We rent robots for inspection, research and moving goods, and we need a four-wheel-drive, four-wheel-steering chassis as their common base. Customers bolt on their own equipment, drive it hard on factory floors and paved yards in dry weather, clip kerbs, and send it back in a van. It must turn in tight aisles without scuffing the floor. It doesn't need to move sideways.

If power fails anywhere, even on a ramp, it must stop and stay put. Our staff must still be able to push a unit that won't drive. The commonest damage is to a wheel and what holds it, so the depot must be able to exchange that quickly. Customers' computers connect by CAN, and an emergency stop must be within reach on the chassis.

| Need | Target or limit |
|---|---|
| Yearly volume | 100 |
| Payload | 80 kg |
| Payload frame | four M12 bolts, 354 mm across by 540 mm along |
| Mass, unloaded | 75 kg at most |
| Length, wheels straight | 900 mm at most |
| Width, any steering angle | 900 mm at most |
| Circle swept when turning on the spot | 1.1 m at most |
| Height of payload seats | 430 mm at most |
| Ground clearance, standing loaded | 60 mm at least |
| Speed | 2 m/s |
| Slope, loaded | 15°, climb and hold |
| Kerb, loaded | 40 mm |
| Stop after power loss, 2 m/s down 15° | 2.5 m at most |
| Running time; recharge | 8 h; 4 h |
| Supply; total motor rating | 48 V; 1,800 W |
| Exchange of a damaged wheel and its mounting | 30 min |
| Air temperature | 0 to 40 °C |

**Design reasoning**

**What the ramp and the kerb ask of each wheel**

I expect the chassis to weigh 82.5 kg, so I size for 162.5 kg loaded, or 399 N a wheel. On 15° each wheel needs 162.5 × 9.81 × sin 15° × 0.13 / 4 = 13.4 N m. If one wheel lifts on an uneven floor, the other three need 17.9 N m, more than the 15 N m rating of the motors I have in mind. So all four wheels must be sprung.

At a 40 mm kerb, with the other axle pushing at a grip of 0.6 (239 N a wheel), a 260 mm wheel needs 399 × 0.094 − 239 × 0.09 = 16 N m and a grip of 0.27 on the edge. A 200 mm wheel would need a grip of 0.41. I choose 260 mm.

**Wheels under the payload bolts**

The payload frame fixes two rows of bolts 540 mm apart. I put a crossbeam under each row and an axle under each beam. A 640 mm wheelbase would use up the 900 mm length and set the wheel loads 50 mm away from the beams. With 540 mm the chassis is 800 mm long.

Each beam is a 60 × 20 × 2.5 steel tube. The upper ball joint of each corner bears on its underside, 72 mm outside the box. The sprung weight there is 334 N, so the beam bends with 24 N m, about 10 MPa. Welded M12 bushes take the payload bolts.

**One steering drive a side**

Four separate actuators would also allow sideways travel, which nobody asked for, and two more would add 6 kg. A single actuator for all four wheels can't both curve and spin, because the sides must turn alike for one and oppositely for the other. So each side gets one crank with two tie rods, which steer its wheels in opposite senses. A crank angle of 39.5° sets the wheels at 47°, with their axes through the middle.

The actuators don't fit beside the battery: the box is 316 mm wide inside and the battery case 220 mm, which leaves 48 mm a side for a 110 mm reducer. They go in pods between the tyres, 704 mm over both and inside the tyres' 728 mm.

A loaded wheel that steers while standing resists with about 239 N × (58 mm offset + 30 mm of contact patch) = 21 N m. Both wheels ask about 43 N m of the crank straight ahead and 59 N m at the spin angle. A 0.64 N m servo through 100:1 at 75% gives 48 N m rated and about 140 N m peak, so the last degrees use short-term torque.

Against a jammed wheel, 140 N m on a 42 mm lever would put 3.3 kN in one rod. The upper ball's M10 stud would then see about 3.1 kN × 20 mm = 62 N m at its shoulder, about 1,160 MPa in its thread, whose steel yields at about 900. So the drive stops at 70 N m, which still covers the 59 N m at the spin angle. That leaves 1.7 kN in the rod and about 580 MPa in the stud, and the drive holds that limit as the lever changes. The 12 mm aluminium rod sees 27 MPa beside its M8 thread. The same force tilts the reducer's crossed roller bearing with 1.7 kN × 39.5 mm = 67 N m, which its supplier must confirm.

**Motors inside the wheels**

Motors in the box would need drive shafts that bend 47° and follow the springs; an ordinary universal joint ends at about 45°. Gearless hub motors avoid the shafts. Each gives 15 N m rated and 35 N m peak, and turns at 882°/s, which is 2 m/s. The smaller hub bearing, a 6202, holds about 3.7 kN at rest. Three times the wheel load, with a side force of 0.6 of it at the tread, puts 1.2 / 2 + 0.72 × 130 / 64.5 = about 2 kN on it. The hollow axle then takes 1.2 × 53.5 + 0.72 × 130 = 158 N m beside the carrier; its stress has to be worked out.

**Springing that leaves the steering alone**

With ordinary wishbones the steering arm rises with the wheel. A rise of 26 mm would pull a 289 mm rod in by 1.2 mm and steer the wheel by 1.6°. I hang an upright from the upper ball joint instead and let the wheel carrier rise on four 59 mm links outboard of it. The arm stays level to within about half a degree. A lower arm takes the side and braking loads into a beam under the floor.

The spring gives 27 N/mm: 4.8 mm wire, seven coils, 30.2 mm mean diameter. Squeezed by 5 mm it carries the empty body, and 80 kg lowers it by 196 / 27 = 7 mm.

**Stopping without power, pushing without a key**

Each hub holds a spring-applied 20 N m brake that needs current to open. Once it is open, its driver halves the voltage. Either stop button cuts the main contactor and the drivers' enable signal together, so the brakes fall in. A selector that reaches through the end panel feeds the socket beside it from ahead of the main fuse and keeps the contactor open while staff push. Freed on 15°, the loaded chassis pulls with 413 N, so staff carry a button on a 2 m lead; plugged in there, it frees the brakes only while held. Two lugs at the near end take a tow.

Braking by the motors charges the pack. When it is full, two resistors on a finned sink under the floor take 200 W for long. That is worth only 200 / 413 N = 0.5 m/s down 15°, and the controller limits the speed to it. So slow a drive moves less air past the sink than a walking pace does, so the 200 W are to be tested there.

**A hundred a year**

This volume doesn't carry moulds or dies. The body is S235 sheet, mostly 2 mm, laser cut, folded and welded in a jig with sawn tubes. Welding pulls the pods out of true, so the two reducer seats are faced, bored and tapped afterwards; then the body is powder coated. Hatch and battery case are thinner DC01. The covers under the pods and at the near end are bolted on and carry no load, so they are 1.5 mm 5052 aluminium. Heads, uprights, carriers and links are milled from 6061-T6, and the bores of each link are reamed in one set-up so that all match. Tie rods are turned. Motors, reducers, servos, dampers, ball joints, drivers and the battery are bought.

**Leads that turn with the wheels**

Each 7 mm wheel cable leaves through the hollow axle, is clipped to the upright and loops to a socket in the pod's wall. The loop pays out at full lock. Battery leads are 16 mm², with an 80 A fuse in the plus lead. I estimate 47 A with every motor at its rating.

**Assembly and repair**

Weld, machine and coat the body. Fit the corners, which are built complete on the bench. Actuators, cranks and tie rods follow, then the sink under the floor. The electronics slide in on a tray from the far end and the battery from the near end; panel, near cover and hatch close last. The hatch top lies 1 mm below the payload seats.

A corner comes off by its plug, one steering bolt, the lower arm's pin and two bracket screws. It then drops 7 mm clear of the beam's cheeks and slides out. Changing only the motor wheel is slower, because its contacts must first be released from the plug.

**Verdicts**

The aluminium body asked for below isn't in the model that follows yet; it holds up its release.

- Volume: met by processes without dedicated dies.
- Payload and bolt pattern: met; 80 kg centred over the deck, M12, 354 × 540 mm.
- Mass: missed. Body 26, battery 15.5, electronics 4, sink 1.3, actuators 6, rods 0.5, corners 6, wheels 23.2: 82.5 kg, 10% over. The body must change to aluminium: 1.5 times as thick, its 25.5 kg of steel come to 25.5 × 1.5 × 2.7 / 7.85 = 13.2 kg, which saves 12.3 kg; its threads need steel inserts, and its welds and stiffness have to be worked out.
- Length: met, 800 mm. Width: met, about 812 mm at the worst steering angle. Swept circle: met, about 0.98 m.
- Payload seats: met, 384 mm.
- Ground clearance: met, 68 mm loaded, at the tow lugs.
- Speed: met, 2.0 m/s. Slope: climbing isn't shown, as 13.4 N m and about 1 N m of assumed rolling resistance come within 4% of 15 N m; the resistance has to be measured, and the aluminium body saves 1 N m. Met to hold, 13.4 N m against 20 N m.
- Kerb: torque suffices, 239 × 0.13 = 31 N m at the pushing wheels against 35 N m at peak; to be tested. Before that, rod and stud need sums for a clipped kerb's blow and for fatigue.
- Stop down 15°: (615 − 413) N / 162.5 kg gives 1.6 m once the brakes grip, if no tyre slides. But at a grip of 0.6 the lightened uphill wheels do slide, and a loaded centre of gravity above about 0.38 m takes the stop past 2.5 m even without delay. So it stays open: the buyer must name the payload's height, and stronger brakes may be needed. Delay and tyre grip are to be tested. If one driver alone loses power, only its two brakes fall in, and their 308 N don't hold 413 N; when a driver falls silent on CAN, the controller therefore opens the contactor and all four fall in, which is to be tested too.
- Running time: met by my estimate of the mean draw, 1,440 Wh × 0.95 / 135 W = 10.1 h. At full voltage the brakes would take 60 W instead of 15 W, and 1,440 Wh × 0.95 / 180 W is only 7.6 h. That the brakes stay open at half voltage, and the mean draw, are to be tested.
- Recharge: met, 30 Ah at 10 A, 3 h plus the taper.
- Supply: met, 48 V; 4 × 350 + 2 × 200 = 1,800 W.
- Emergency stop and CAN socket: met. The socket is on the far panel. A stop there alone would be out of reach from the near end, so the near cover carries a second one, in series with the first. It sits beside the battery case, which leaves 34 mm in front of it where the button needs 39 mm.
- Pushing with straight wheels: met for about an hour with 5% left in the pack; a dead pack needs a supply at the charge socket, and the key. Both ways need the button on its lead. Wheels left at the spin angle only let it turn on the spot; a way to straighten them without power must be added.
- Corner exchange, scuffing in turns and heat at 40 °C: to be tested. The controller must roll the wheels as they steer at a standstill, or they scuff. Charging at 0 °C is for the pack's supplier to confirm.

One weak spot remains: the steering has no brake and holds its angle only under power. Whether the wheels keep course in a stop without it must be calculated before release; if not, the servos need brakes. At the limit of 70 N m, a test must prove the upper ball's stud, the steering arm and, as the tyres' grip is assumed, the loaded turn on the spot.

design.py (build123d, millimetres) builds the pieces and their assembly, and ends with product, the parts list, where each made piece names the folder of its shop programs. Its other words: bodies: what moves as one, the first standing still; joins: how the copies of a body hold; joints: a tree, each at 0 in the pose drawn; stops: copies that meet at the end of a range; loops: pins that close a linkage; couples: gears, screws, belts and cables; rolls: how it runs on the floor; springs: their two ends; cables: drawn only; order: each copy with the way it comes from, and how far; show: about six seconds of the product at work; along: threaded on before the wire is fixed; carries: the load of its use; yearly: how many are made in a year; spec: the ratings, loads, sizes and flows of such a product; drives: what moves each axis; tools: tool points with their payload. Part 1 of 4:

FILE: design.py
"""Four-wheel-drive, four-wheel-steering robot chassis: a welded box, four sprung corners, one steering crank a side."""
import math

from build123d import *


STEEL, SHEET, ALLOY, PLATE_ALLOY = "mild steel S235", "steel DC01", "aluminium 6061-T6", "aluminium 5052-H32"
TOUGH_STEEL, PROFILE_ALLOY = "alloy steel 42CrMo4", "aluminium 6063-T6"

# Chassis
WHEELBASE, WHEEL_D, HEIGHT, CLEARANCE = 540, 260, 384, 75
AXLE_Y, AXLE_Z = WHEELBASE / 2, WHEEL_D / 2
KINGPIN_X, WHEEL_X = 232, 322

# Welded body
WALL, THIN, CASE_T = 2, 1.5, 1.2  # sheet thicknesses, bent at a radius of one thickness
EDGE_BREAK = 0.3  # on cut edges that a hand meets; it is left undrawn
BOX_W, FLOOR_Z, DECK_Z = 320, 139, 369
BEAM_L, BEAM_W, BEAM_H, BEAM_WALL, BEAM_R, CAP_T = 500, 60, 20, 2.5, 3, 2
BEAM_Z, BEAM_HOLE_X, BEAM_HOLE_D = HEIGHT - BEAM_H, 177, 14
PAYLOAD_THREAD, PAYLOAD_BUSH_D, PAYLOAD_BUSH_HOLE = 12, 20, 20.5  # an M12 bush under each hole; a bolt may reach 19 below the top
BEAM_DRAINS, FLOOR_DRAINS = [(i * 208, i * 20) for i in (-1, 1)], [(i * 140, y) for i in (-1, 1) for y in (0, 320)]
CHEEK_L, CHEEK_W, CHEEK_T, CHEEK_PLAY = 30, 8, 6, 0.15  # under the crossbeam, before and behind each upper ball joint
BOX_H, BOX_L, INNER_W = DECK_Z - FLOOR_Z, WHEELBASE + BEAM_W, BOX_W - 2 * WALL
COLLAR_L, COLLAR_TAB, LIP_H, LIP_HOLE_Z, LIP_HOLE_XS = 44, 12, 17, 10, (-120, 0, 120)
COLLAR_HOLE_D, COLLAR_HOLE_EDGE, COLLAR_HOLE_PITCH = 5, 7, 88
END_Y = BOX_L / 2 + COLLAR_L  # the far collar is like the near one
SILL_H, SILL_WALL, SILL_END_T, DRAIN_D = 40, 2, 10, 6  # lower beams
LUG_X, LUG_W, LUG_H, LUG_T = 26, 18, 50, 6
POD_OUT, POD_L, POD_TOP_Z, POD_TOP_T, POD_T = 192, 172, 295, 4, 2
POD_SEAT_D, POD_SEAT_T, POD_SEAT_HOLE, POD_BORE = 112, 9.5, 112.2, 84.1  # a ring in the pod's top, faced flush, bored and tapped after welding
POD_WINDOW, POD_WINDOW_Z = 100, 205  # cable way from box to pod
WHEEL_SOCKET_X, WHEEL_SOCKET_Z = 186, 228  # the wheel cables plug into each pod's near and far wall
POD_COVER_X, POD_COVER, POD_OPENING = 95, 140, 108  # under each pod, for the servo's plugs
POD_COVER_HOLES = [(i * (POD_COVER / 2 - 8), j * (POD_COVER / 2 - 8)) for i in (-1, 1) for j in (-1, 1)]
RAIL_L, RAIL_W, RAIL_H, RAIL_R = 200, 20, 15, 2
HATCH_Y, HATCH_W, HATCH_L, HATCH_H, HATCH_RIM, HATCH_EDGE = 120, 202, 190, 10.5, 17, 7
OPENING_W, OPENING_L, OPENING_R = HATCH_W - 12, HATCH_L - 12, 8
GASKET_T, GASKET_FITTED, GASKET_W = 3, 2, 6  # foam, squeezed by a third down to four welded spacers; the screws lie outside it
HATCH_HOLES = [(i * (HATCH_W / 2 + HATCH_RIM - HATCH_EDGE), j * (HATCH_L / 2 + HATCH_RIM - HATCH_EDGE)) for i in (-1, 1) for j in (-1, 1)]
PANEL_T, PANEL_Z = 1.5, 300  # far end panel
ANTENNA_X, STOP_X, CHARGE_X, SOCKET_XS = -120, 0, 56, (110, 138)
NEAR_STOP_X = -136  # on the near cover, beside the battery case: in front of it the button lacks depth
CHARGE_NECK, CHARGE_HOLE, CHARGE_FLANGE_T, CHARGE_NOSE_D, CHARGE_NOSE_L = 21, 21.3, 2, 20, 10  # SP21 socket
SWITCH_X, SWITCH_Z, SWITCH_HOLE = -45, 200, 25  # the main switch stays with the electronics, and its key reaches through the panel
RELEASE_X, RELEASE_HOLE = 86, 32  # so does the brake release switch, at the same height
BUTTON_X = 126  # and the socket for the button that frees the brakes while it is held

# Corner: x runs outboard from the upper ball, z from the floor
CORNER_W, PLATE_T, HEAD_Z, HEAD_H, HEAD_BACK = 46, 15, 323, 34, 24
STEER_ARM, STEER_ARM_T, HEAD_BOSS_D, HEAD_BOSS_H, PIN_BOSS_D = 45, 8, 22, 10, 16
HEAD_TIP, HEAD_DEPTH = STEER_ARM + 10, 14  # thread depth
BLEND_R = 3  # at the foot of each boss
BUFFER_X, BUFFER_D, BUFFER_H, BUFFER_STUD = 31, 15, 20, 6  # rubber buffer under the steering arm; the carrier meets it after 20 of bump and squeezes it by 6 before the damper ends
STUD_H, BALL_BACK, SHANK_SEAT = 20, 11, 33  # ball joint: centre to stud shoulder, to its back, to the part it is screwed into
HOUSING_D, STUD_NECK, STUD_FLATS, STUD_FLATS_H = 28, 10, 16, 4.5  # a spanner takes the stud by the hexagon under its boot
SHANK_D, SHANK_IN, SHANK_DEPTH = 12, 14, 15  # its shank, how far it is screwed in, and the thread that takes it
UPPER_BALL_Z = HEAD_Z + HEAD_BOSS_H + STUD_H
LOWER_BALL_Z = CLEARANCE + BALL_BACK
LINK_L, LINK_DROP, LINK_GAP, LINK_T, LINK_END_D, LINK_W, LINK_SLOT = 59, 20, 80, 7, 16, 14, (26, 5)
LINK_DROOP = math.degrees(math.asin(LINK_DROP / LINK_L))
PIVOT_Z, PIVOT_END, PIVOT_THREAD = 287, 8, 11
UPRIGHT_X = -HEAD_BACK - PLATE_T / 2
CARRIER_X = UPRIGHT_X + LINK_L * math.cos(math.radians(LINK_DROOP))
UPRIGHT_PIVOTS = (PIVOT_Z - HEAD_Z, PIVOT_Z - LINK_GAP - HEAD_Z)
CARRIER_PIVOTS = (PIVOT_Z - LINK_DROP - AXLE_Z, PIVOT_Z - LINK_DROP - LINK_GAP - AXLE_Z)
CARRIER_FOOT = LOWER_BALL_Z + STUD_H - AXLE_Z
WEB_HOLE_D, WEB_HOLE_Y, WEB_HOLE_PITCH, WEB_ROWS = 12, 11, 15, 4
WEB_Z = sum(UPRIGHT_PIVOTS) / 2
CARRIER_WINDOW = (24, 56)
RELIEF_W, RELIEF_DEPTH, RELIEF_L = 20, 2.5, 64  # channels that keep clear of the spring at full droop; the upright's runs out at its top, as a slot behind the head
HEAD_SCREWS = [(-15.5, -7), (15.5, -7), (-6.5, -26), (6.5, -26)]  # (y, z) from the head's top
HEAD_DOWELS = [(-17.5, -22), (17.5, -22)]
CLEVIS_SCREWS, CLEVIS_DOWELS = [(-6.5, 4), (6.5, 4)], [(-8, -7), (8, -7)]
COUNTERBORE_D, COUNTERBORE_DEPTH = 11, 6.5
DOWEL_D, DOWEL_PRESS, DOWEL_SLIP, DOWEL_DEPTH = 4, 3.98, 4.02, 5  # the pin and its two reamed holes
BUSH_D, ARM_BUSH_L, LINK_BUSH_L, BUSH_FLANGE, PIVOT_D, END_PLAY, LEAD_IN = 10, 8, 4, 1, 8, 0.1, 0.4
SHOULDER_L = 16  # ISO 7379 8 x 16, set at 4 N m; its shoulder is 0 to 0.25 over, which leaves a link 0.2 to 0.45 of end play
PIVOT_SOCKET = SHOULDER_L - LINK_T - 2 * (BUSH_FLANGE + END_PLAY)  # the shoulder stands in a bored socket, which takes the bending
PIVOT_DEPTH = PIVOT_SOCKET + PIVOT_THREAD + 1.5
TOP_EYE, LOW_EYE = Vector(-2, 0, 302), Vector(-7, 0, 160)
EYE_W, EYE_SLOT, EYE_GRIP, EYE_RECESS_D, SLOT_WALL, SLOT_ROOF = 19, 19.2, 34, 17, 12, 10
CLEVIS_H, CLEVIS_BASE, CLEVIS_NOSE = 24, 13, 10
CLEVIS_REACH = CARRIER_X - PLATE_T / 2 - LOW_EYE.X
DAMPER_L, DROOP, BUMP = (TOP_EYE - LOW_EYE).length, 4, 26  # the spring stays seated at full droop
SPRING_TOP, SPRING_L, SPRING_FREE, SPRING_D, SPRING_WIRE, SPRING_COILS = 32, 80, 85, 35, 4.8, 7  # 27 N/mm: the empty chassis stands as drawn, 80 kg lower it by 7, a laden brake stop by 16
ARM_RISE, FORK_REACH = 15, 39
ARM_HINGE = Vector(BOX_W / 2 + FORK_REACH - KINGPIN_X, 0, LOWER_BALL_Z + ARM_RISE)
LOWER_BALL, UPPER_BALL = Vector(CARRIER_X, 0, LOWER_BALL_Z), Vector(0, 0, UPPER_BALL_Z)
ARM_DROOP = math.degrees(math.atan2(ARM_RISE, CARRIER_X - ARM_HINGE.X))
BLOCK_L, BLOCK_S = 26, 20
FORK_W, FORK_SLOT, FORK_H, FORK_BASE_W, FORK_BASE_L, FORK_FLANGE_T, FORK_FLANGE_H = 40, 22.2, 18, 60, 28, 12, 33
FORK_SCREWS = [(-20, 22), (20, 22)]
BRACKET_W, BRACKET_H, BRACKET_T, BRACKET_BOSS_D = 56, 26, 16, 20
BRACKET_REACH = KINGPIN_X - SHANK_SEAT - BOX_W / 2
BRACKET_SCREWS, BRACKET_HOLE = [(-20, -5), (20, -5)], 7  # wide, so that the ball joint can be set against the crossbeam
AXLE_D, AXLE_FLATS, AXLE_RELIEF = 16, 12, 2.1  # the hub motor's axle, and the radius that clears the edges of its flats
TORQUE_PLATE, TORQUE_T, TORQUE_DOWELS = (44, 32), 5, [(-17, 0), (17, 0)]  # a steel plate on each face of the carrier takes the axle's shoulder, nut and flats
AXLE_HOLE, AXLE_GRIP, TORQUE_DOWEL_L = AXLE_D + 0.5, PLATE_T + 2 * TORQUE_T, 24  # the axle doesn't touch the aluminium
WHEEL_CABLE, CLIP_WALL, CLIP_SIDE = 7, 1.5, 10  # the cable lies beside its clip's screw
BOW_OUT, BOW_RISE = 35, 56  # its loop, from the plug's tail: long enough to bend on 3.5 diameters or more at both locks

# Motor wheel: z runs outboard from the tyre's mid-plane
TYRE_W, TYRE_SHOULDER_R, TYRE_HOLE_R, TYRE_HOLE_D, TYRE_HOLES, TREAD_PITCHES = 84, 110, 102, 11, 36, 20
TREAD_W = 70
RIM_R, RIM_SEAT_R, RIM_W, COVER_R, COVER_SCREW_R, COVER_SCREWS = 91, 80, 80, 76, 71, 6
STATOR_R, STATOR_BORE_R, STACK, TEETH, MAGNETS, MAGNET_RING_R = 58.5, 34, 30, 27, 30, 66
YOKE_T, TOOTH_W, TIP_W, TIP_T, SLOT_LINER = 4, 5.5, 10, 2, 0.4
HALL_TEETH, HALL_R, HALL_SIZE = 3, 57.5, (1.5, 3, 8)  # a Hall switch on its legs in the mouth of every third slot
BRAKE_Z, BRAKE_R, BRAKE_DISC_Z, BRAKE_DISC_T, BRAKE_GAP, BRAKE_SPLINES = 20, 52, 32, 2.4, 0.06, 6  # spring-applied brake behind the outer wall, drawn released
BRAKE_IRON_T, BRAKE_COIL_BORE_R, BRAKE_COIL_R, BRAKE_COIL_H, BRAKE_LINING_R = 3.5, 32, 47, 4.6, 40  # yoke and armature are equally thick
BRAKE_SLEEVE_R, BRAKE_SLEEVE_T, BRAKE_RIB_R, BRAKE_RIB_D, BRAKE_RIBS, BRAKE_PLAY = 26, 3, 26.5, 6, 3, 0.1
HUB_FACE = KINGPIN_X + CARRIER_X + AXLE_GRIP / 2 - WHEEL_X

# Steering: z from the pod's top, but ROD_Z, PIN_SEAT_Z and DISC_Z from the floor
CRANK_X, CRANK_SKEW, CRANK_RANGE = 291, 14, 45
CRANK_PINS = [(-45, 0), (50, 0)]  # inboard for the near rod, outboard for the far rod: a side's wheels then steer by about equal angles, in opposite senses
DISC_D, DISC_T, DISC_POCKET_D, DISC_POCKET_DEPTH, DISC_RIB, DISC_LUG_D = 110, 9, 88, 3, 14, 18
DISC_DRAINS, DISC_DRAIN_D, DISC_DRAIN_L = (-25, 25), 3, 13  # from each pocket's floor out through the outboard rim
REDUCER_D, REDUCER_FLANGE_T, REDUCER_BODY_D, REDUCER_H, REDUCER_BELOW = 110, 5, 84, 16, 24
FLANGE_PCD, FLANGE_SCREWS, OUTPUT_PCD, OUTPUT_PITCH, OUTPUT_PILOT_D, PILOT_H = 98, 12, 70, 22.5, 40, 2
DISC_SCREW_ANGLES = [k * OUTPUT_PITCH for k in range(16) if k % 8]
RATIO, ADAPTER_D, ADAPTER_T, ADAPTER_PILOT_D, ADAPTER_PILOT_H, ADAPTER_BORE = 100, 82, 17, 61.96, 5, 30
WAVE_HUB_D, OIL_SEAL_D, OIL_SEAL_W, OIL_SEAL_Z = 25, 35, 7, 14  # DIN 3760 seal in the adapter; it runs on the wave generator's hub, so the servo's key never passes its lip
CORD, GROOVE_W, GROOVE_DEPTH = 1.5, 2, 1.15  # both O-rings of a reducer: squeezed 23%, in grooves filled to 77%
ADAPTER_RING, ADAPTER_RING_Z, DISC_RING = 59, ADAPTER_T + ADAPTER_PILOT_H / 2, 48  # their bores; each lies inside its circle of screws
SERVO_W, SERVO_L, SERVO_PILOT_D, SERVO_PILOT_H, SERVO_PCD, SERVO_FLANGE_T = 60, 106, 50, 3, 70, 7  # 60 mm servo flange
SERVO_Z, SERVO_SHAFT_D, SERVO_SHAFT_L, SERVO_SOCKETS = -REDUCER_BELOW - ADAPTER_T, 14, 30, (-76, -95)
SERVO_THREAD = 12  # in the adapter
ROD_Z, ROD_BALL_W, ROD_D, ROD_L, ROD_DEPTH, ROD_CHAMFER = 336, 12, 12, 232, 20, 0.5
ROD_SPACER_H, ROD_SPACER_TOP = 3, 12.5  # a hardened cone spreads each ball's load over its boss
ROD_BOLT_L, ROD_BOLT_PLAIN, PIN_SOCKET = 30, 17, 2.5  # the bolt's plain shank passes ball and cone, and ends in a bored socket of the boss
PIN_SEAT_Z = ROD_Z - ROD_BALL_W / 2 - ROD_SPACER_H
DISC_Z, ARM_BOSS_H = POD_TOP_Z + REDUCER_H, PIN_SEAT_Z - HEAD_Z
SECTOR_R, SECTOR_BORE_R, SECTOR_H, SECTOR_ARC, SECTOR_TURN = 56, 45, 10.5, 106, 15  # stop on the inboard side of the reducer's flange
SECTOR_SCREWS, SECTOR_SEAT_W, SECTOR_SEAT_Z = (-30, 0, 30), 9.5, 4.5  # three of the flange's screws hold it
STOP_ANGLE, DOG_ARC, DOG_H = 48, 15, 4.5  # two dogs under the disc meet it 2 to 4 degrees past the range, before any rod touches
PILOT_DEPTH, SERVO_RECESS = PILOT_H + 0.5, SERVO_PILOT_H + 0.5

# Battery: the case fills the near half of the box
CASE_W, CASE_L, CASE_H, CASE_Y, CASE_Z = 220, 310, 180, -153, FLOOR_Z + WALL
CASE_WALL_H, LID_H, LID_PLAY, LID_SCREW_X, LID_SCREW_Z = CASE_H - 2, 17, 0.35, 80, 172
FOOT_H, FOOT_HOLE, NEAR_FOOT_L, NEAR_FOOT_HOLE = 20, 7.5, 26, (96, 15)
FAR_FOOT_L, FAR_FOOT_HOLE = 47, (80, 38)  # long, so that its screws lie under the hatch
FOOT_HOLES = [(i * x, CASE_Y + j * (CASE_L / 2 + y)) for j, (x, y) in ((-1, NEAR_FOOT_HOLE), (1, FAR_FOOT_HOLE)) for i in (-1, 1)]
PACK_H, PAD, PACKING, PACKING_FITTED, PACKING_Z = 174.5, (150, 200, 6), (160, 60, 8), 5.8, 50  # foam holds the pack from above and on four sides; it goes in 3.8 clear of the lid's nuts
PACK_W, PACK_L = (outside - 2 * (CASE_T + PACKING_FITTED) for outside in (CASE_W, CASE_L))
PLUG_Z, PLUG_THREAD, PLUG_NOSE, PLUG_D, PLUG_L, PLUG_HOLE, PLUG_WAYS = 109, 30, 18, 36, 45, 42, (-6, 6)  # screwed into the pack's far end; plus and minus

# Electronics: a tray with the drivers open to the hatch; behind them an upright plate for the boards, and behind that the switchgear
SPACER_H, TRAY_T, TRAY_W, TRAY_Y0, TRAY_Y1 = 20, 3, 296, 52, 331
TABS, TAB_Y, TAB_H = {SWITCH_X: 56, RELEASE_X: 40, BUTTON_X: 30}, END_Y - 4.5, 68  # places and widths; they carry the main switch, the brake release and its button's socket
TRAY_NOTCH, TRAY_NOTCH_Y = (36, 110), 157  # in both edges, over the glands
SPACERS = [(i * 125, y) for i in (-1, 1) for y in (80, 318)]
DRIVER_Z, STANDOFF_H, BOARD_T, EAR_T = CASE_Z + SPACER_H, 12, 1.6, 4
DRIVER_AT, DRIVER_SIZE, DRIVER_HOLES = (53, 130), (97, 150, 31), [(i * 35, j * 71) for i in (-1, 1) for j in (-1, 1)]
MOTOR_PLUGS, BUS_PLUGS, PLUG_H, PLUG_IN = [(33, -38), (33, 0), (33, 38)], [(-30, y) for y in (-48, -16, 16, 48)], 12, 6
FUSE_AT, CONTACTOR_AT, RECEIVER_AT, EAR_HOLES = (-112, 283), (30, 298), (-44, 266), [(-27, 0), (27, 0)]
HEAVY, BOOT_D, BOOT_H = 8, 16, 14  # the 16 mm2 leads, and the rubber boots that cover every stud
FUSE_STUDS, FUSE_H, CONTACTOR_STUDS, CONTACTOR_H, COIL_PIN = [(0, -18), (0, 18)], 32, [(-11, 0), (11, 0)], 60, (0, 15)
FUSE_TAP, FUSE_TAP_SIZE = (20, -20), (10, 20, 18)  # a blade fuse on the battery's side of the main one feeds the brake release
CONVERTER_PLUGS, CONVERTER_H, RECEIVER_H = [(0, 20), (0, -20)], 36, 16
PLATE_Y, PLATE_W, PLATE_H, PLATE_FOOT, PLATE_SCREWS = 225, 252, 172, 22, [(-105, 11), (0, 11), (105, 11)]  # PLATE_Y is its far face
PLATE_WINDOW, PLATE_WINDOW_AT = (134, 42), (-15, 42)  # places on the plate are x and the height over the tray
POWER_AT, POWER_SIZE, CONTROL_AT, CONTROL_SIZE, BOARD_EDGE, CONVERTERS_AT = (0, 117), (170, 100), (-68, 121), (100, 70), 5, [(22, 121), (90, 121)]
DRIVER_NUTS = [(i * DRIVER_AT[0] + x, DRIVER_AT[1] + y) for i in (-1, 1) for x, y in DRIVER_HOLES]
DEVICE_NUTS = [(a + x, b + y) for a, b in (FUSE_AT, CONTACTOR_AT, RECEIVER_AT) for x, y in EAR_HOLES]
TRAY_NUTS = DRIVER_NUTS + DEVICE_NUTS + [(x, PLATE_Y + y) for x, y in PLATE_SCREWS]
CONVERTER_NUTS = [(a + x, b + y) for a, b in CONVERTERS_AT for x, y in EAR_HOLES]
POWER_TERMINALS, TERMINAL_H, PRECHARGE_PORT = {"from switch": (-44, -36), "to contactor": (-22, -36), "from contactor": (33, -36), "minus": (64, -36)}, 9, (-76, -18)
FUSE_PITCH, FUSE_Y, OUT_Y = 22, 12, 35
POWER_OUTS = {name: ((k - 3) * FUSE_PITCH, OUT_Y) for k, name in enumerate(("charge", "payload", "logic", "wheels left", "steering left", "steering right", "wheels right"))}
CONTROL_PORTS = {"supply": (-32, 27), "stop": (-17, 27), "coil": (0, 27), "precharge": (15, 27), "host": (30, 27), "right": (-30, -27), "left": (-12, -27), "charger": (10, -27), "radio": (28, -27), "near stop": (40, 0)}

# Brake resistors: on a finned sink of their own, which hangs in the open air under the floor
SINK_Y, SINK_L, SINK_BASE, SINK_DROP = 135, 180, 3, 30
FINS, FIN_PITCH, FIN_T, FIN_H = 19, 12, 2, 25  # they run along the travel and end 8 above the ground clearance
SINK_W, SINK_Z = (FINS - 1) * FIN_PITCH + FIN_T, FLOOR_Z + WALL - SINK_DROP
SINK_HOLES = [(i * 7.5 * FIN_PITCH, j * 70) for i in (-1, 1) for j in (-1, 1)]
RESISTOR_X, RESISTOR_SIZE, RESISTOR_PITCH = 4.5 * FIN_PITCH, (40, 165, 20), 154
RESISTOR_HOLES = [(0, j * RESISTOR_PITCH / 2) for j in (-1, 1)]
RESISTOR_SCREWS = [(i * RESISTOR_X + x, y) for i in (-1, 1) for x, y in RESISTOR_HOLES]
GLANDS, GLAND_HOLE = [(i * 142, 190) for i in (-1, 1)], 12.3  # M12, in the floor

# USB-CAN adapter that lies on the far beam
DONGLE_SIZE, DONGLE_AT, DONGLE_TURN = (84, 90, 25), (-34, 292), -8
DONGLE_END_T, SEAM = 1.5, 0.6  # its end plates, and the seams round them and between its two shells

# Standard parts
PITCH = {3: 0.5, 4: 0.7, 5: 0.8, 6: 1, 8: 1.25, 10: 1.5, 12: 1.75}
CLEAR = {3: 3.4, 4: 4.5, 5: 5.5, 6: 6.6, 8: 9}
CAP_HEAD = {4: (7, 3), 5: (8.5, 4), 6: (10, 5), 8: (13, 6)}  # ISO 4762: head, key
BUTTON_HEAD = {3: (5.7, 1.65, 2), 4: (7.6, 2.2, 2.5), 5: (9.5, 2.75, 3), 6: (10.5, 3.3, 4), 8: (14, 4.4, 5)}  # ISO 7380: head, height, key
CLINCH = {4: (7.9, 2, 5.4), 6: (11, 4, 8.7)}  # body, height, shank
STANDOFF_D, SPACER_D, HOLE_22, HOLE_16 = 4.2, 7.1, 22.3, 16.3  # M3 and M5 standoffs; IEC 60947-5-1 controls; M16 sockets and the antenna
UP, DOWN = (Align.CENTER, Align.CENTER, Align.MIN), (Align.CENTER, Align.CENTER, Align.MAX)


def facing(point, way):
    """A place at point whose z looks along way."""
    return Location(Plane(point, z_dir=way))


def on_circle(d, angles):
    return [(d / 2 * math.cos(math.radians(a)), d / 2 * math.sin(math.radians(a))) for a in angles]


def evenly(count, start=0):
    return [start + 360 * k / count for k in range(count)]


def board_holes(size):
    """One in each corner; the power board has two more, by its middle terminals and fuses."""
    return [(i * (size[0] / 2 - BOARD_EDGE), j * (size[1] / 2 - BOARD_EDGE)) for i in ((-1, 0, 1) if size == POWER_SIZE else (-1, 1)) for j in (-1, 1)]


FLANGE_HOLES, SECTOR_HOLES = on_circle(FLANGE_PCD, evenly(FLANGE_SCREWS, SECTOR_TURN)), on_circle(FLANGE_PCD, SECTOR_SCREWS)
BARE_HOLES = on_circle(FLANGE_PCD, evenly(FLANGE_SCREWS, SECTOR_SCREWS[0])[len(SECTOR_SCREWS):])  # the others, seen from the sector
DISC_HOLES = on_circle(OUTPUT_PCD, DISC_SCREW_ANGLES)
ADAPTER_HOLES, SERVO_HOLES = on_circle(OUTPUT_PCD, evenly(4)), on_circle(SERVO_PCD, evenly(4, 45))
COVER_HOLES = on_circle(2 * COVER_SCREW_R, evenly(COVER_SCREWS, 15))
POWER_STANDOFFS, CONTROL_STANDOFFS = ([(a + x, b + y) for x, y in board_holes(size)] for (a, b), size in ((POWER_AT, POWER_SIZE), (CONTROL_AT, CONTROL_SIZE)))


def holes(points, way, d, depth):
    """Cuts flat-bottomed holes that start at points and run along way."""
    with Locations(*[facing(p, way) for p in points]):
        Cylinder(d / 2, depth, align=UP, mode=Mode.SUBTRACT)


def tapped(points, way, d, depth):
    """Blind threads, with the core drilled two pitches deeper."""
    holes(points, way, d, depth)
    holes(points, way, d - PITCH[d], depth + 2 * PITCH[d])


def dowel_holes(points, way, depth):
    holes(points, way, DOWEL_PRESS, depth)
    holes(points, way, DOWEL_PRESS - 0.18, depth + 1)
    lead_ins(points, way, DOWEL_PRESS)


def lead_ins(points, way, d):
    with Locations(*[facing(p, way) for p in points]):
        Cone(d / 2 + LEAD_IN, d / 2, LEAD_IN, align=UP, mode=Mode.SUBTRACT)


def rods(points, d, z0, z1, mode=Mode.ADD):
    """Upright cylinders at (x, y) points."""
    with Locations(*[(x, y, z0) for x, y in points]):
        Cylinder(d / 2, z1 - z0, align=UP, mode=mode)


def barrel(d, z0, z1, mode=Mode.ADD):
    rods([(0, 0)], d, z0, z1, mode)


def hexagon(across_flats, z):
    with BuildSketch(Plane.XY.offset(z)) as s:
        RegularPolygon(across_flats / 2, 6, major_radius=False)
    return s.sketch


def half_section(*points):
    """(radius, z) corners of a round piece."""
    with BuildSketch(Plane.XZ) as s:
        Polygon(*points, align=None)
    return s.sketch


def bosses(points, d, z0, z1):
    """Round bosses that blend into the face they stand on."""
    r = d / 2
    with BuildSketch(Plane.XZ) as s:
        with BuildLine():
            Polyline((r + BLEND_R, z0), (0, z0), (0, z1), (r, z1), (r, z0 + BLEND_R))
            RadiusArc((r, z0 + BLEND_R), (r + BLEND_R, z0), -BLEND_R)
        make_face()
    for x, y in points:
        revolve(Pos(x, y) * s.sketch, Axis((x, y, 0), (0, 0, 1)))


def groove(r, across, z, high):
    """Cuts a ring from the radius r outward and from z upward."""
    revolve(half_section((r, z), (r + across, z), (r + across, z + high), (r, z + high)), Axis.Z, mode=Mode.SUBTRACT)


def arc_band(r0, r1, z0, z1, start, arc):
    """A part of a ring, from the angle start on."""
    revolve(Rot(0, 0, start) * half_section((r0, z0), (r1, z0), (r1, z1), (r0, z1)), Axis.Z, arc)


def folded(plane, t, *corners):
    """The section of a strip whose outer face runs through corners, turning left; it is bent at a radius of t."""
    corners = [Vector(*c) for c in corners]
    inward = [(b - a).normalized().rotate(Axis.Z, 90) * t for a, b in zip(corners, corners[1:])]
    inner = [corners[0] + inward[0], *(c + a + b for c, a, b in zip(corners[1:], inward, inward[1:])), corners[-1] + inward[-1]]
    with BuildSketch(plane) as s:
        Polygon(*corners, *reversed(inner), align=None)
        for face, radius in ((corners, 2 * t), (inner, t)):
            fillet([s.vertices().sort_by_distance(corner)[0] for corner in face[1:-1]], radius)
    return s.sketch


def pan(w, l, h, t):
    """Adds an open pan of sheet on z = 0: four flanges, relieved corners, the end flanges closing them."""
    relief = 2 * t + 1
    extrude(folded(Plane.XZ, t, (-w / 2, h), (-w / 2, 0), (w / 2, 0), (w / 2, h)), l / 2 - relief, both=True)
    extrude(folded(Plane.YZ, t, (-l / 2, h), (-l / 2, 0), (l / 2, 0), (l / 2, h)), w / 2 - relief, both=True)
    with Locations(*[(0, j * (l - t) / 2, relief) for j in (-1, 1)]):
        Box(w - 2 * t, t, h - relief, align=UP)
    with Locations(*[(i * (w - t) / 2, 0, relief) for i in (-1, 1)]):
        Box(t, l - 2 * t - 0.6, h - relief, align=UP)


def trough_end(l, h, t):
    """Adds the flat end that closes a trough of folded sheet; its outer face is x = 0."""
    with BuildSketch(Plane.YZ) as s:
        Rectangle(l, h, align=(Align.CENTER, Align.MIN))
        fillet(s.vertices().group_by(Axis.Y)[0], 2 * t)
    extrude(s.sketch, -t)


def tube_section(plane, w, h, wall, r):
    with BuildSketch(plane) as s:
        RectangleRounded(w, h, r)
        RectangleRounded(w - 2 * wall, h - 2 * wall, r - wall, mode=Mode.SUBTRACT)
    return s.sketch


# ---------------------------------------------------------------- welded body

LIP_HOLES = [(x, END_Y, LIP_HOLE_Z) for x in LIP_HOLE_XS]


def make_hood():
    """Deck and both sides in one fold; the crossbeams lie in the notches at its ends."""
    seat = BEAM_Z - FLOOR_Z
    with BuildPart() as p:
        extrude(folded(Plane.XZ, WALL, (BOX_W / 2, 0), (BOX_W / 2, BOX_H), (-BOX_W / 2, BOX_H), (-BOX_W / 2, 0)), BOX_L / 2, both=True)
        with Locations((0, -AXLE_Y, seat), (0, AXLE_Y, seat)):
            Box(BOX_W, BEAM_W, BEAM_H, align=UP, mode=Mode.SUBTRACT)
        with Locations(*[(0, j * (AXLE_Y - BEAM_W / 2 + 1.5), seat) for j in (-1, 1)]):
            Box(BOX_W, 3, WALL, align=DOWN, mode=Mode.SUBTRACT)  # bend reliefs
        with BuildSketch(Plane.XY.offset(BOX_H)):
            with Locations((0, HATCH_Y)):
                RectangleRounded(OPENING_W, OPENING_L, OPENING_R)
        extrude(amount=-WALL, mode=Mode.SUBTRACT)
        rods([(x, HATCH_Y + y) for x, y in HATCH_HOLES], CLINCH[4][2], BOX_H - WALL, BOX_H, Mode.SUBTRACT)
        with BuildSketch(Plane.YZ):
            with Locations((0, POD_WINDOW_Z - FLOOR_Z)):
                RectangleRounded(POD_WINDOW, POD_WINDOW - 20, 12)
            with Locations(*[(j * AXLE_Y + y, UPPER_BALL_Z + z - FLOOR_Z) for j in (-1, 1) for y, z in BRACKET_SCREWS]):
                Circle(CLINCH[6][2] / 2)
        extrude(amount=BOX_W / 2, both=True, mode=Mode.SUBTRACT)
    return p.part


def make_floor():
    """Runs out through both collars and ends in their lower lips."""
    with BuildPart() as p:
        extrude(folded(Plane.YZ, WALL, (-END_Y, LIP_H), (-END_Y, 0), (END_Y, 0), (END_Y, LIP_H)), INNER_W / 2 - WALL, both=True)
        Box(INNER_W, BOX_L, WALL, align=UP)
        for j in (-1, 1):
            holes([(x, j * y, z) for x, y, z in LIP_HOLES], (0, -j, 0), CLINCH[4][2], WALL)
        rods(FOOT_HOLES, CLINCH[6][2], 0, WALL, Mode.SUBTRACT)
        rods(SPACERS, CLEAR[5], 0, WALL, Mode.SUBTRACT)
        rods(FLOOR_DRAINS, DRAIN_D, 0, WALL, Mode.SUBTRACT)
        rods([(x, SINK_Y + y) for x, y in SINK_HOLES], SPACER_D, 0, WALL, Mode.SUBTRACT)
        rods(GLANDS, GLAND_HOLE, 0, WALL, Mode.SUBTRACT)
    return p.part


def make_collar_top():
    with BuildPart() as p:
        extrude(folded(Plane.YZ, WALL, (COLLAR_L, -LIP_H), (COLLAR_L, 0), (0, 0)), INNER_W / 2 - WALL, both=True)
        holes([(x, COLLAR_L, -LIP_HOLE_Z) for x in LIP_HOLE_XS], (0, -1, 0), CLINCH[4][2], WALL)
    return p.part


def make_collar_side():
    """Its tab laps inside the hood, below the bracket's nuts."""
    tab_top = BOX_H - 40
    with BuildPart() as p:
        with BuildSketch(Plane.YZ):
            Polygon((0, 0), (COLLAR_L, 0), (COLLAR_L, BOX_H), (0, BOX_H), (0, tab_top), (-COLLAR_TAB, tab_top), (-COLLAR_TAB, WALL), (0, WALL), align=None)
            with Locations(*[(COLLAR_L - COLLAR_HOLE_EDGE, (BOX_H + k * COLLAR_HOLE_PITCH) / 2) for k in (-1, 1)]):
                Circle(COLLAR_HOLE_D / 2, mode=Mode.SUBTRACT)
        extrude(amount=WALL / 2, both=True)
    return p.part


def make_crossbeam():
    with BuildPart() as p:
        extrude(tube_section(Plane.YZ, BEAM_W, BEAM_H, BEAM_WALL, BEAM_R), BEAM_L / 2 - CAP_T, both=True)
        holes([(i * BEAM_HOLE_X, 0, BEAM_H / 2) for i in (-1, 1)], (0, 0, -1), BEAM_HOLE_D, BEAM_WALL)
        holes([(i * BEAM_HOLE_X, 0, -BEAM_H / 2) for i in (-1, 1)], (0, 0, 1), PAYLOAD_BUSH_HOLE, BEAM_WALL)
        holes([(x, y, -BEAM_H / 2) for x, y in BEAM_DRAINS], (0, 0, 1), DRAIN_D, BEAM_WALL)
    return p.part


PAYLOAD_BUSH_L = BEAM_H - BEAM_WALL


def make_payload_bush():
    """Goes into the crossbeam from below, up to its top wall, and is welded in flush"""
    with BuildPart() as p:
        Cylinder(PAYLOAD_BUSH_D / 2, PAYLOAD_BUSH_L)
        Cylinder(PAYLOAD_THREAD / 2, PAYLOAD_BUSH_L, mode=Mode.SUBTRACT)
    return p.part


def make_ball_cheek():
    """A pair takes the tie rod's fore-and-aft pull from the upper ball joint's housing into the crossbeam, and spares its shank"""
    with BuildPart() as p:
        with BuildSketch():
            RectangleRounded(CHEEK_L, CHEEK_W, 2)
        extrude(amount=CHEEK_T)
    return p.part


def make_beam_cap():
    with BuildPart() as p:
        with BuildSketch(Plane.YZ):
            RectangleRounded(BEAM_W, BEAM_H, BEAM_R)
        extrude(amount=CAP_T)
    return p.part


def make_lower_beam():
    """Carries the lower arms' forks under the floor"""
    with BuildPart() as p:
        extrude(tube_section(Plane.YZ, BEAM_W, SILL_H, SILL_WALL, BEAM_R), BOX_W / 2 - SILL_END_T, both=True)
        holes([(0, 0, -SILL_H / 2)], (0, 0, 1), DRAIN_D, SILL_WALL)  # vent and drain
    return p.part


SILL_Z = FLOOR_Z - SILL_H / 2
END_PLATE_THREADS = [(0, y, ARM_HINGE.Z + z - SILL_Z) for y, z in FORK_SCREWS]


def make_end_plate():
    with BuildPart() as p:
        with BuildSketch(Plane.YZ):
            RectangleRounded(BEAM_W, SILL_H, BEAM_R)
        extrude(amount=-SILL_END_T)
        holes(END_PLATE_THREADS, (-1, 0, 0), 8, SILL_END_T)
    return p.part


def make_tow_lug():
    with BuildPart() as p:
        with BuildSketch(Plane.XZ):
            Circle(LUG_W / 2)
            Rectangle(LUG_W, LUG_H - LUG_W / 2, align=(Align.CENTER, Align.MIN))
            Circle(4, mode=Mode.SUBTRACT)
        extrude(amount=LUG_T)
    return p.part


POD_WALL_H = POD_TOP_Z - POD_TOP_T - FLOOR_Z


def make_pod_wall():
    """Floor, near and far wall in one fold."""
    with BuildPart() as p:
        extrude(folded(Plane.YZ, POD_T, (-POD_L / 2, POD_WALL_H), (-POD_L / 2, 0), (POD_L / 2, 0), (POD_L / 2, POD_WALL_H)), POD_OUT - POD_T, dir=(1, 0, 0))
        with BuildSketch():
            with Locations((POD_COVER_X, 0)):
                RectangleRounded(POD_OPENING, POD_OPENING, 12)
                with Locations(*POD_COVER_HOLES):
                    Circle(CLINCH[4][2] / 2)
        extrude(amount=POD_T, mode=Mode.SUBTRACT)
        holes([(WHEEL_SOCKET_X - BOX_W / 2, -POD_L / 2, WHEEL_SOCKET_Z - FLOOR_Z)], (0, 1, 0), HOLE_22, POD_L)
    return p.part


def make_pod_cover():
    """With the pod's drain in its middle"""
    with BuildPart() as p:
        with BuildSketch():
            RectangleRounded(POD_COVER, POD_COVER, 6)
            Circle(DRAIN_D / 2, mode=Mode.SUBTRACT)
            with Locations(*POD_COVER_HOLES):
                Circle(CLEAR[4] / 2, mode=Mode.SUBTRACT)
        extrude(amount=THIN)
    return p.part


def make_pod_end():
    with BuildPart() as p:
        trough_end(POD_L, POD_WALL_H, POD_T)
    return p.part


def make_pod_top():
    with BuildPart() as p:
        Box(POD_OUT, POD_L, POD_TOP_T, align=(Align.MIN, Align.CENTER, Align.MAX))
        rods([(CRANK_X - BOX_W / 2, 0)], POD_SEAT_HOLE, -POD_TOP_T, 0, Mode.SUBTRACT)
    return p.part


def make_reducer_seat():
    """Welded into the pod's top from below"""
    with BuildPart() as p:
        barrel(POD_SEAT_D, -POD_SEAT_T, 0)
        barrel(POD_BORE, -POD_SEAT_T, 0, Mode.SUBTRACT)
        lead_ins([(0, 0, 0)], (0, 0, -1), POD_BORE)
        rods(FLANGE_HOLES, 5, -POD_SEAT_T, 0, Mode.SUBTRACT)
    return p.part


def make_pod_rail():
    with BuildPart() as p:
        extrude(tube_section(Plane.XZ, RAIL_W, RAIL_H, THIN, RAIL_R), RAIL_L / 2, both=True)
    return p.part


# ---------------------------------------------------------------- covers

def make_hatch_pan():
    """Roof, near and far wall in one fold, drawn open side up; its two sides are welded on all along, which closes the corners."""
    with BuildPart() as p:
        extrude(folded(Plane.YZ, THIN, (-HATCH_L / 2, HATCH_H), (-HATCH_L / 2, 0), (HATCH_L / 2, 0), (HATCH_L / 2, HATCH_H)), HATCH_W / 2 - THIN, both=True)
    return p.part


def make_hatch_side():
    with BuildPart() as p:
        trough_end(HATCH_L, HATCH_H, THIN)
    return p.part


def make_hatch_spacer():
    """Welded under the flange"""
    with BuildPart() as p:
        with BuildSketch():
            RectangleRounded(10, 10, 3)
            Circle(CLEAR[4] / 2, mode=Mode.SUBTRACT)
        extrude(amount=GASKET_FITTED)
    return p.part


def make_hatch_flange():
    with BuildPart() as p:
        with BuildSketch():
            RectangleRounded(HATCH_W + 2 * HATCH_RIM, HATCH_L + 2 * HATCH_RIM, 5)
            RectangleRounded(OPENING_W, OPENING_L, OPENING_R, mode=Mode.SUBTRACT)
            with Locations(*HATCH_HOLES):
                Circle(CLEAR[4] / 2, mode=Mode.SUBTRACT)
        extrude(amount=THIN)
    return p.part


def make_hatch_gasket():
    with BuildPart() as p:
        with BuildSketch():
            RectangleRounded(OPENING_W + 2 * GASKET_W, OPENING_L + 2 * GASKET_W, OPENING_R + GASKET_W)
            RectangleRounded(OPENING_W, OPENING_L, OPENING_R, mode=Mode.SUBTRACT)
        extrude(amount=GASKET_T)
    return p.part


PANEL_HOLES = [(x, z) for z in (LIP_HOLE_Z, BOX_H - LIP_HOLE_Z) for x in LIP_HOLE_XS]


def make_end_panel():
    """Closes the far collar and carries the stop button and the sockets"""
    with BuildPart() as p:
        with BuildSketch(Plane.XZ):
            RectangleRounded(INNER_W, BOX_H, 3, align=(Align.CENTER, Align.MIN))
            with Locations(*PANEL_HOLES):
                Circle(CLEAR[5] / 2, mode=Mode.SUBTRACT)  # wide for M4: the lips are welded in
            with Locations((STOP_X, PANEL_Z - FLOOR_Z)):
                Circle(HOLE_22 / 2, mode=Mode.SUBTRACT)
            with Locations(*[(x, PANEL_Z - FLOOR_Z) for x in (*SOCKET_XS, ANTENNA_X)]):
                Circle(HOLE_16 / 2, mode=Mode.SUBTRACT)
            for x, z, d in ((CHARGE_X, PANEL_Z, CHARGE_HOLE), (SWITCH_X, SWITCH_Z, SWITCH_HOLE), (RELEASE_X, SWITCH_Z, RELEASE_HOLE), (BUTTON_X, SWITCH_Z, HOLE_22)):
                with Locations((x, z - FLOOR_Z)):
                    Circle(d / 2, mode=Mode.SUBTRACT)
        extrude(amount=-PANEL_T)
    return p.part


def make_near_cover():
    """Closes the near collar and carries the second stop button"""
    with BuildPart() as p:
        with BuildSketch(Plane.XZ):
            RectangleRounded(INNER_W, BOX_H, 3, align=(Align.CENTER, Align.MIN))
            with Locations(*PANEL_HOLES):
                Circle(CLEAR[5] / 2, mode=Mode.SUBTRACT)
            with Locations((NEAR_STOP_X, PANEL_Z - FLOOR_Z)):
                Circle(HOLE_22 / 2, mode=Mode.SUBTRACT)
        extrude(amount=PANEL_T)
    return p.part


# ---------------------------------------------------------------- battery

def make_battery_case():
    """Bottom and both end walls in one fold."""
    with BuildPart() as p:
        extrude(folded(Plane.YZ, CASE_T, (-CASE_L / 2, CASE_WALL_H), (-CASE_L / 2, 0), (CASE_L / 2, 0), (CASE_L / 2, CASE_WALL_H)), CASE_W / 2 - CASE_T, both=True)
        holes([(i * LID_SCREW_X, -CASE_L / 2, LID_SCREW_Z) for i in (-1, 1)], (0, 1, 0), CLINCH[4][2], CASE_L)
        holes([(0, CASE_L / 2, PLUG_Z)], (0, -1, 0), PLUG_HOLE, CASE_T)
    return p.part


def make_battery_side():
    with BuildPart() as p:
        trough_end(CASE_L, CASE_WALL_H, CASE_T)
    return p.part


def make_battery_lid():
    """Drawn open side up, as it is folded."""
    with BuildPart() as p:
        pan(CASE_W + 2 * (CASE_T + LID_PLAY), CASE_L + 2 * (CASE_T + LID_PLAY), LID_H, CASE_T)
        holes([(i * LID_SCREW_X, -CASE_L, CASE_H + CASE_T - LID_SCREW_Z) for i in (-1, 1)], (0, 1, 0), CLEAR[4], 2 * CASE_L)
    return p.part


def battery_foot(length, hole):
    with BuildPart() as p:
        extrude(folded(Plane.YZ, WALL, (0, FOOT_H), (0, 0), (length, 0)), CASE_W / 2 - 2, both=True)
        rods([(i * hole[0], hole[1]) for i in (-1, 1)], FOOT_HOLE, 0, WALL, Mode.SUBTRACT)
    return p.part


def make_near_foot():
    return battery_foot(NEAR_FOOT_L, NEAR_FOOT_HOLE)


def make_far_foot():
    return battery_foot(FAR_FOOT_L, FAR_FOOT_HOLE)


def make_battery_pad():
    """Foam between lid and pack"""
    with BuildPart() as p:
        with BuildSketch():
            RectangleRounded(*PAD[:2], 10)
        extrude(amount=PAD[2])
    return p.part


def make_battery_packing():
    """Foam between each wall and the pack"""
    with BuildPart() as p:
        with BuildSketch():
            RectangleRounded(*PACKING[:2], 10)
        extrude(amount=PACKING[2])
    return p.part


def make_battery_pack():
    """Fifteen by five 32700 cells, in two layers of six by eight places, under their protection board, with a sunk, keyed socket"""
    with BuildPart() as p:
        Box(PACK_W, PACK_L, PACK_H - 7, align=UP)
        fillet(p.edges(), 5)
        with Locations((0, 0, PACK_H)):
            Box(PAD[0] + 10, PAD[1] + 10, 8, align=DOWN)
        holes([(0, PACK_L / 2, PLUG_Z - CASE_T)], (0, -1, 0), PLUG_THREAD, PLUG_NOSE + 3)
    return p.part


def make_battery_plug():
    """Its locking ring screws into the socket round the keyed insert; the two are drawn as one"""
    with BuildPart() as p:
        barrel(PLUG_D, 0, PLUG_L)
        chamfer(p.edges().sort_by(Axis.Z)[-1], 4)
        barrel(PLUG_THREAD, -PLUG_NOSE, 0)
        rods([(x, 0) for x in PLUG_WAYS], HEAVY, -PLUG_NOSE, PLUG_L, Mode.SUBTRACT)  # each lead ends in a contact on one of the pack's pins
    return p.part

# ---------------------------------------------------------------- corner

def make_head():
    """Steering arm, seat of the upper ball's stud and fork for the damper; z = 0 is its top."""
    tip, half = HEAD_TIP, CORNER_W / 2
    eye_z = TOP_EYE.Z - HEAD_Z
    with BuildPart() as p:
        with BuildSketch() as plan:
            Polygon((-HEAD_BACK, -half), (11, -half), (tip, -7.5), (tip, 7.5), (11, half), (-HEAD_BACK, half), align=None)
            fillet(plan.vertices().group_by(Axis.X)[-1], 8)
        extrude(amount=-HEAD_H)
        with BuildSketch(Plane.XZ) as side:
            Polygon((-HEAD_BACK, 0), (-HEAD_BACK, -HEAD_H), (5, -HEAD_H), (17, -STEER_ARM_T), (tip, -STEER_ARM_T), (tip, 0), align=None)
            fillet(side.vertices().sort_by_distance((5, -HEAD_H, 0))[0], 14)
            fillet(side.vertices().sort_by_distance((17, -STEER_ARM_T, 0))[0], 9)
        extrude(amount=half, both=True, mode=Mode.INTERSECT)
        bosses([(0, 0)], HEAD_BOSS_D, 0, HEAD_BOSS_H)
        bosses([(STEER_ARM, 0)], PIN_BOSS_D, 0, ARM_BOSS_H)
        extrude(plan.sketch, HEAD_H, both=True, mode=Mode.INTERSECT)
        with BuildSketch(Plane.XY.offset(-SLOT_ROOF)):
            with Locations((SLOT_WALL - HEAD_BACK, 0)):
                RectangleRounded(tip, EYE_SLOT, 4.5, align=(Align.MIN, Align.CENTER))
        extrude(amount=-HEAD_H, mode=Mode.SUBTRACT)
        barrel(10, -SLOT_ROOF, HEAD_BOSS_H, Mode.SUBTRACT)
        rods([(STEER_ARM, 0)], 8, -STEER_ARM_T, HEAD_BOSS_H, Mode.SUBTRACT)
        lead_ins([(STEER_ARM, 0, ARM_BOSS_H)], (0, 0, -1), 8)
        rods([(BUFFER_X, 0)], 4, -STEER_ARM_T, 0, Mode.SUBTRACT)
        holes([(TOP_EYE.X, -half, eye_z)], (0, 1, 0), PIVOT_D, CORNER_W)
        for j in (-1, 1):
            holes([(TOP_EYE.X, j * half, eye_z)], (0, -j, 0), EYE_RECESS_D, half - EYE_GRIP / 2)
            lead_ins([(TOP_EYE.X, j * EYE_GRIP / 2, eye_z)], (0, -j, 0), PIVOT_D)
        tapped([(-HEAD_BACK, y, z) for y, z in HEAD_SCREWS], (1, 0, 0), 6, HEAD_DEPTH)
        dowel_holes([(-HEAD_BACK, y, z) for y, z in HEAD_DOWELS], (1, 0, 0), DOWEL_DEPTH)
    return p.part


def pivot_seats(heights):
    for j in (-1, 1):
        mouths = [(0, j * CORNER_W / 2, z) for z in heights]
        tapped(mouths, (0, -j, 0), 6, PIVOT_DEPTH)
        holes(mouths, (0, -j, 0), PIVOT_D, PIVOT_SOCKET)
        lead_ins(mouths, (0, -j, 0), PIVOT_D)


def spring_relief(face, end, length):
    """A channel in the face at x = face, open at the plate's end z = end."""
    with BuildSketch(Plane.YZ.offset(face)) as s:
        with Locations((0, end)):
            SlotOverall(2 * length, RELIEF_W, rotation=90)
    extrude(s.sketch, RELIEF_DEPTH, both=True, mode=Mode.SUBTRACT)


WEB_HOLES = [(j * WEB_HOLE_Y, WEB_Z + (k - (WEB_ROWS - 1) / 2) * WEB_HOLE_PITCH) for j in (-1, 1) for k in range(WEB_ROWS)]
UPRIGHT_L = PIVOT_END - UPRIGHT_PIVOTS[1]


def make_upright():
    """Perforated plate that hangs from the head and carries the links' inner pivots; z = 0 is its top."""
    back = -PLATE_T / 2
    with BuildPart() as p:
        with BuildSketch(Plane.YZ):
            Rectangle(CORNER_W, UPRIGHT_L, align=(Align.CENTER, Align.MAX))
            with Locations(*WEB_HOLES):
                Circle(WEB_HOLE_D / 2, mode=Mode.SUBTRACT)
        extrude(amount=PLATE_T / 2, both=True)
        holes([(back, y, z) for y, z in HEAD_SCREWS], (1, 0, 0), CLEAR[6], PLATE_T)
        holes([(back, y, z) for y, z in HEAD_SCREWS], (1, 0, 0), COUNTERBORE_D, COUNTERBORE_DEPTH)
        holes([(back, y, z) for y, z in HEAD_DOWELS], (1, 0, 0), DOWEL_SLIP, PLATE_T)
        lead_ins([(-back, y, z) for y, z in HEAD_DOWELS], (-1, 0, 0), DOWEL_SLIP)
        holes([(back, 0, WEB_Z)], (1, 0, 0), 4, PLATE_T)  # cable clip
        spring_relief(-back, -UPRIGHT_L, UPRIGHT_L + RELIEF_W)
        pivot_seats(UPRIGHT_PIVOTS)
    return p.part


def axle_section(plane, play):
    with BuildSketch(plane) as s:
        Circle((AXLE_D - play) / 2)
        Rectangle(AXLE_FLATS - play, AXLE_D, mode=Mode.INTERSECT)
    return s.sketch


def axle_hole():
    with BuildSketch() as s:
        add(axle_section(Plane.XY, 0))
        RectangleRounded(AXLE_FLATS, math.sqrt(AXLE_D ** 2 - AXLE_FLATS ** 2) + 2 * AXLE_RELIEF, AXLE_RELIEF)
    return s.sketch


def torque_plate_outline():
    with BuildSketch() as s:
        RectangleRounded(*TORQUE_PLATE, 6)
    return s.sketch


def make_torque_plate():
    """Takes the axle's shoulder or nut, tightened to 25 kN, and its flats; two dowels lead the torque into the carrier"""
    with BuildPart() as p:
        extrude(torque_plate_outline(), TORQUE_T)
        extrude(axle_hole(), TORQUE_T, mode=Mode.SUBTRACT)
        rods(TORQUE_DOWELS, DOWEL_SLIP, 0, TORQUE_T, Mode.SUBTRACT)
        lead_ins([(x, y, 0) for x, y in TORQUE_DOWELS], (0, 0, 1), DOWEL_SLIP)
    return p.part


CLEVIS_Z = LOW_EYE.Z - AXLE_Z


def make_carrier():
    """Holds the motor's axle between two torque plates, and the lower ball's stud in its foot; z = 0 is the axle."""
    face = PLATE_T / 2
    with BuildPart() as p:
        with BuildSketch(Plane.YZ):
            with Locations((0, CARRIER_FOOT)):
                Rectangle(CORNER_W, CARRIER_PIVOTS[0] + PIVOT_END - CARRIER_FOOT, align=(Align.CENTER, Align.MIN))
            with Locations((0, sum(CARRIER_PIVOTS) / 2)):
                RectangleRounded(*CARRIER_WINDOW, 8, mode=Mode.SUBTRACT)
        extrude(amount=face, both=True)
        chamfer(p.edges().filter_by(Axis.X).group_by(Axis.Z)[0], 5)
        holes([(face, 0, 0)], (-1, 0, 0), AXLE_HOLE, PLATE_T)
        holes([(face, y, z) for y, z in TORQUE_DOWELS], (-1, 0, 0), DOWEL_PRESS, PLATE_T)
        lead_ins([(face, y, z) for y, z in TORQUE_DOWELS], (-1, 0, 0), DOWEL_PRESS)
        holes([(face, y, CLEVIS_Z + z) for y, z in CLEVIS_SCREWS], (-1, 0, 0), CLEAR[6], PLATE_T)
        holes([(face, y, CLEVIS_Z + z) for y, z in CLEVIS_SCREWS], (-1, 0, 0), COUNTERBORE_D, COUNTERBORE_DEPTH)
        holes([(face, y, CLEVIS_Z + z) for y, z in CLEVIS_DOWELS], (-1, 0, 0), DOWEL_SLIP, PLATE_T)
        lead_ins([(-face, y, CLEVIS_Z + z) for y, z in CLEVIS_DOWELS], (1, 0, 0), DOWEL_SLIP)
        holes([(0, 0, CARRIER_FOOT)], (0, 0, 1), 10, -CARRIER_FOOT)
        spring_relief(-face, CARRIER_PIVOTS[0] + PIVOT_END, RELIEF_L)
        pivot_seats(CARRIER_PIVOTS)
    return p.part


def make_link():
    with BuildPart() as p:
        with BuildSketch():
            with Locations((0, 0), (LINK_L, 0)):
                Circle(LINK_END_D / 2)
            Rectangle(LINK_L, LINK_W, align=(Align.MIN, Align.CENTER))
            with Locations((LINK_L / 2, 0)):
                SlotOverall(*LINK_SLOT, mode=Mode.SUBTRACT)
        extrude(amount=LINK_T)
        fillet(p.edges().filter_by(Axis.Z).filter_by(lambda e: abs(abs(e.center().Y) - LINK_W / 2) < 0.01), 6)
        rods([(0, 0), (LINK_L, 0)], BUSH_D, 0, LINK_T, Mode.SUBTRACT)
        for z, way in ((0, 1), (LINK_T, -1)):
            lead_ins([(0, 0, z), (LINK_L, 0, z)], (0, 0, way), BUSH_D)
    return p.part


def make_clevis():
    """The damper's lower fork; x = 0 lies on the carrier."""
    with BuildPart() as p:
        with BuildSketch(Plane.XZ) as s:
            Rectangle(CLEVIS_REACH + CLEVIS_NOSE, CLEVIS_H, align=(Align.MAX, Align.CENTER))
            fillet(s.vertices().group_by(Axis.X)[0], 9)
            with Locations((-CLEVIS_REACH, 0)):
                Circle(PIVOT_D / 2, mode=Mode.SUBTRACT)
        extrude(amount=EYE_GRIP / 2, both=True)
        with Locations((-CLEVIS_BASE, 0, 0)):
            Box(CLEVIS_REACH, EYE_SLOT, CLEVIS_H, align=(Align.MAX, Align.CENTER, Align.CENTER), mode=Mode.SUBTRACT)
        for j in (-1, 1):
            lead_ins([(-CLEVIS_REACH, j * EYE_GRIP / 2, 0)], (0, -j, 0), PIVOT_D)
        holes([(0, y, z) for y, z in CLEVIS_SCREWS], (-1, 0, 0), 6, CLEVIS_BASE)
        dowel_holes([(0, y, z) for y, z in CLEVIS_DOWELS], (-1, 0, 0), DOWEL_DEPTH)
    return p.part


def make_arm_block():
    """Inner end of the lower arm; the ball joint's shank screws into it."""
    with BuildPart() as p:
        with BuildSketch(Plane.XZ):
            with Locations((-BLOCK_S / 2, 0)):
                RectangleRounded(BLOCK_L + BLOCK_S / 2, BLOCK_S, 2.5, align=(Align.MIN, Align.CENTER))
            Circle(BUSH_D / 2, mode=Mode.SUBTRACT)
        extrude(amount=BLOCK_S / 2, both=True)
        for j in (-1, 1):
            lead_ins([(0, j * BLOCK_S / 2, 0)], (0, -j, 0), BUSH_D)
        tapped([(BLOCK_L, 0, 0)], (-1, 0, 0), SHANK_D, SHANK_DEPTH)
    return p.part


def make_lower_bracket():
    """Fork for the lower arm; x = 0 lies on the lower beam's end plate, z = 0 is the pin."""
    tip = FORK_REACH + FORK_H / 2 + 1
    with BuildPart() as p:
        with BuildSketch() as s:
            Rectangle(FORK_BASE_L, FORK_BASE_W, align=(Align.MIN, Align.CENTER))
            Rectangle(tip, FORK_W, align=(Align.MIN, Align.CENTER))
            fillet(s.vertices().filter_by(lambda v: abs(v.X - FORK_BASE_L) < 0.01 and abs(v.Y) < FORK_BASE_W / 2 - 1), 6.5)
            with Locations((FORK_REACH - 17, 0)):
                RectangleRounded(tip, FORK_SLOT, 6.5, align=(Align.MIN, Align.CENTER), mode=Mode.SUBTRACT)
        extrude(amount=FORK_H / 2, both=True)
        Box(FORK_FLANGE_T, FORK_BASE_W, FORK_FLANGE_H, align=(Align.MIN, Align.CENTER, Align.MIN))
        holes([(0, y, z) for y, z in FORK_SCREWS], (1, 0, 0), CLEAR[8], FORK_FLANGE_T)
        holes([(FORK_REACH, -FORK_W / 2, 0)], (0, 1, 0), PIVOT_D, FORK_W)
        lead_ins([(FORK_REACH, -FORK_W / 2, 0)], (0, 1, 0), PIVOT_D)
    return p.part


def make_upper_bracket():
    """Takes the upper ball joint's shank; x = 0 lies on the hood."""
    with BuildPart() as p:
        with BuildSketch(Plane.YZ):
            with Locations((0, BRACKET_BOSS_D / 2 + 0.3)):
                RectangleRounded(BRACKET_W, BRACKET_H, 4, align=(Align.CENTER, Align.MAX))
        extrude(amount=BRACKET_T)
        with BuildSketch(Plane.YZ):
            Circle(BRACKET_BOSS_D / 2)
        extrude(amount=BRACKET_REACH)
        holes([(0, y, z) for y, z in BRACKET_SCREWS], (1, 0, 0), BRACKET_HOLE, BRACKET_T)
        tapped([(BRACKET_REACH, 0, 0)], (-1, 0, 0), SHANK_D, SHANK_DEPTH)
    return p.part


def make_spring():
    with BuildPart() as p:
        barrel(SPRING_D, 0, SPRING_L)
        barrel(SPRING_D - 2 * SPRING_WIRE, 0, SPRING_L, Mode.SUBTRACT)
    return p.part


def damper_eye():
    """21.6 across its corners, so that the spring's M24 x 1.5 seat, 22.4 inside, passes over it."""
    with Locations(Rot(90, 0, 0)):
        Cylinder(9, 12)
        Cylinder(5, EYE_W)
        Cylinder(PIVOT_D / 2 + 0.02, EYE_W, mode=Mode.SUBTRACT)


DAMPER_END, DAMPER_GUIDE, SEAT_R, SPIGOT_R = 80, 8, SPRING_D / 2 - 0.5, SPRING_D / 2 - SPRING_WIRE - 0.3
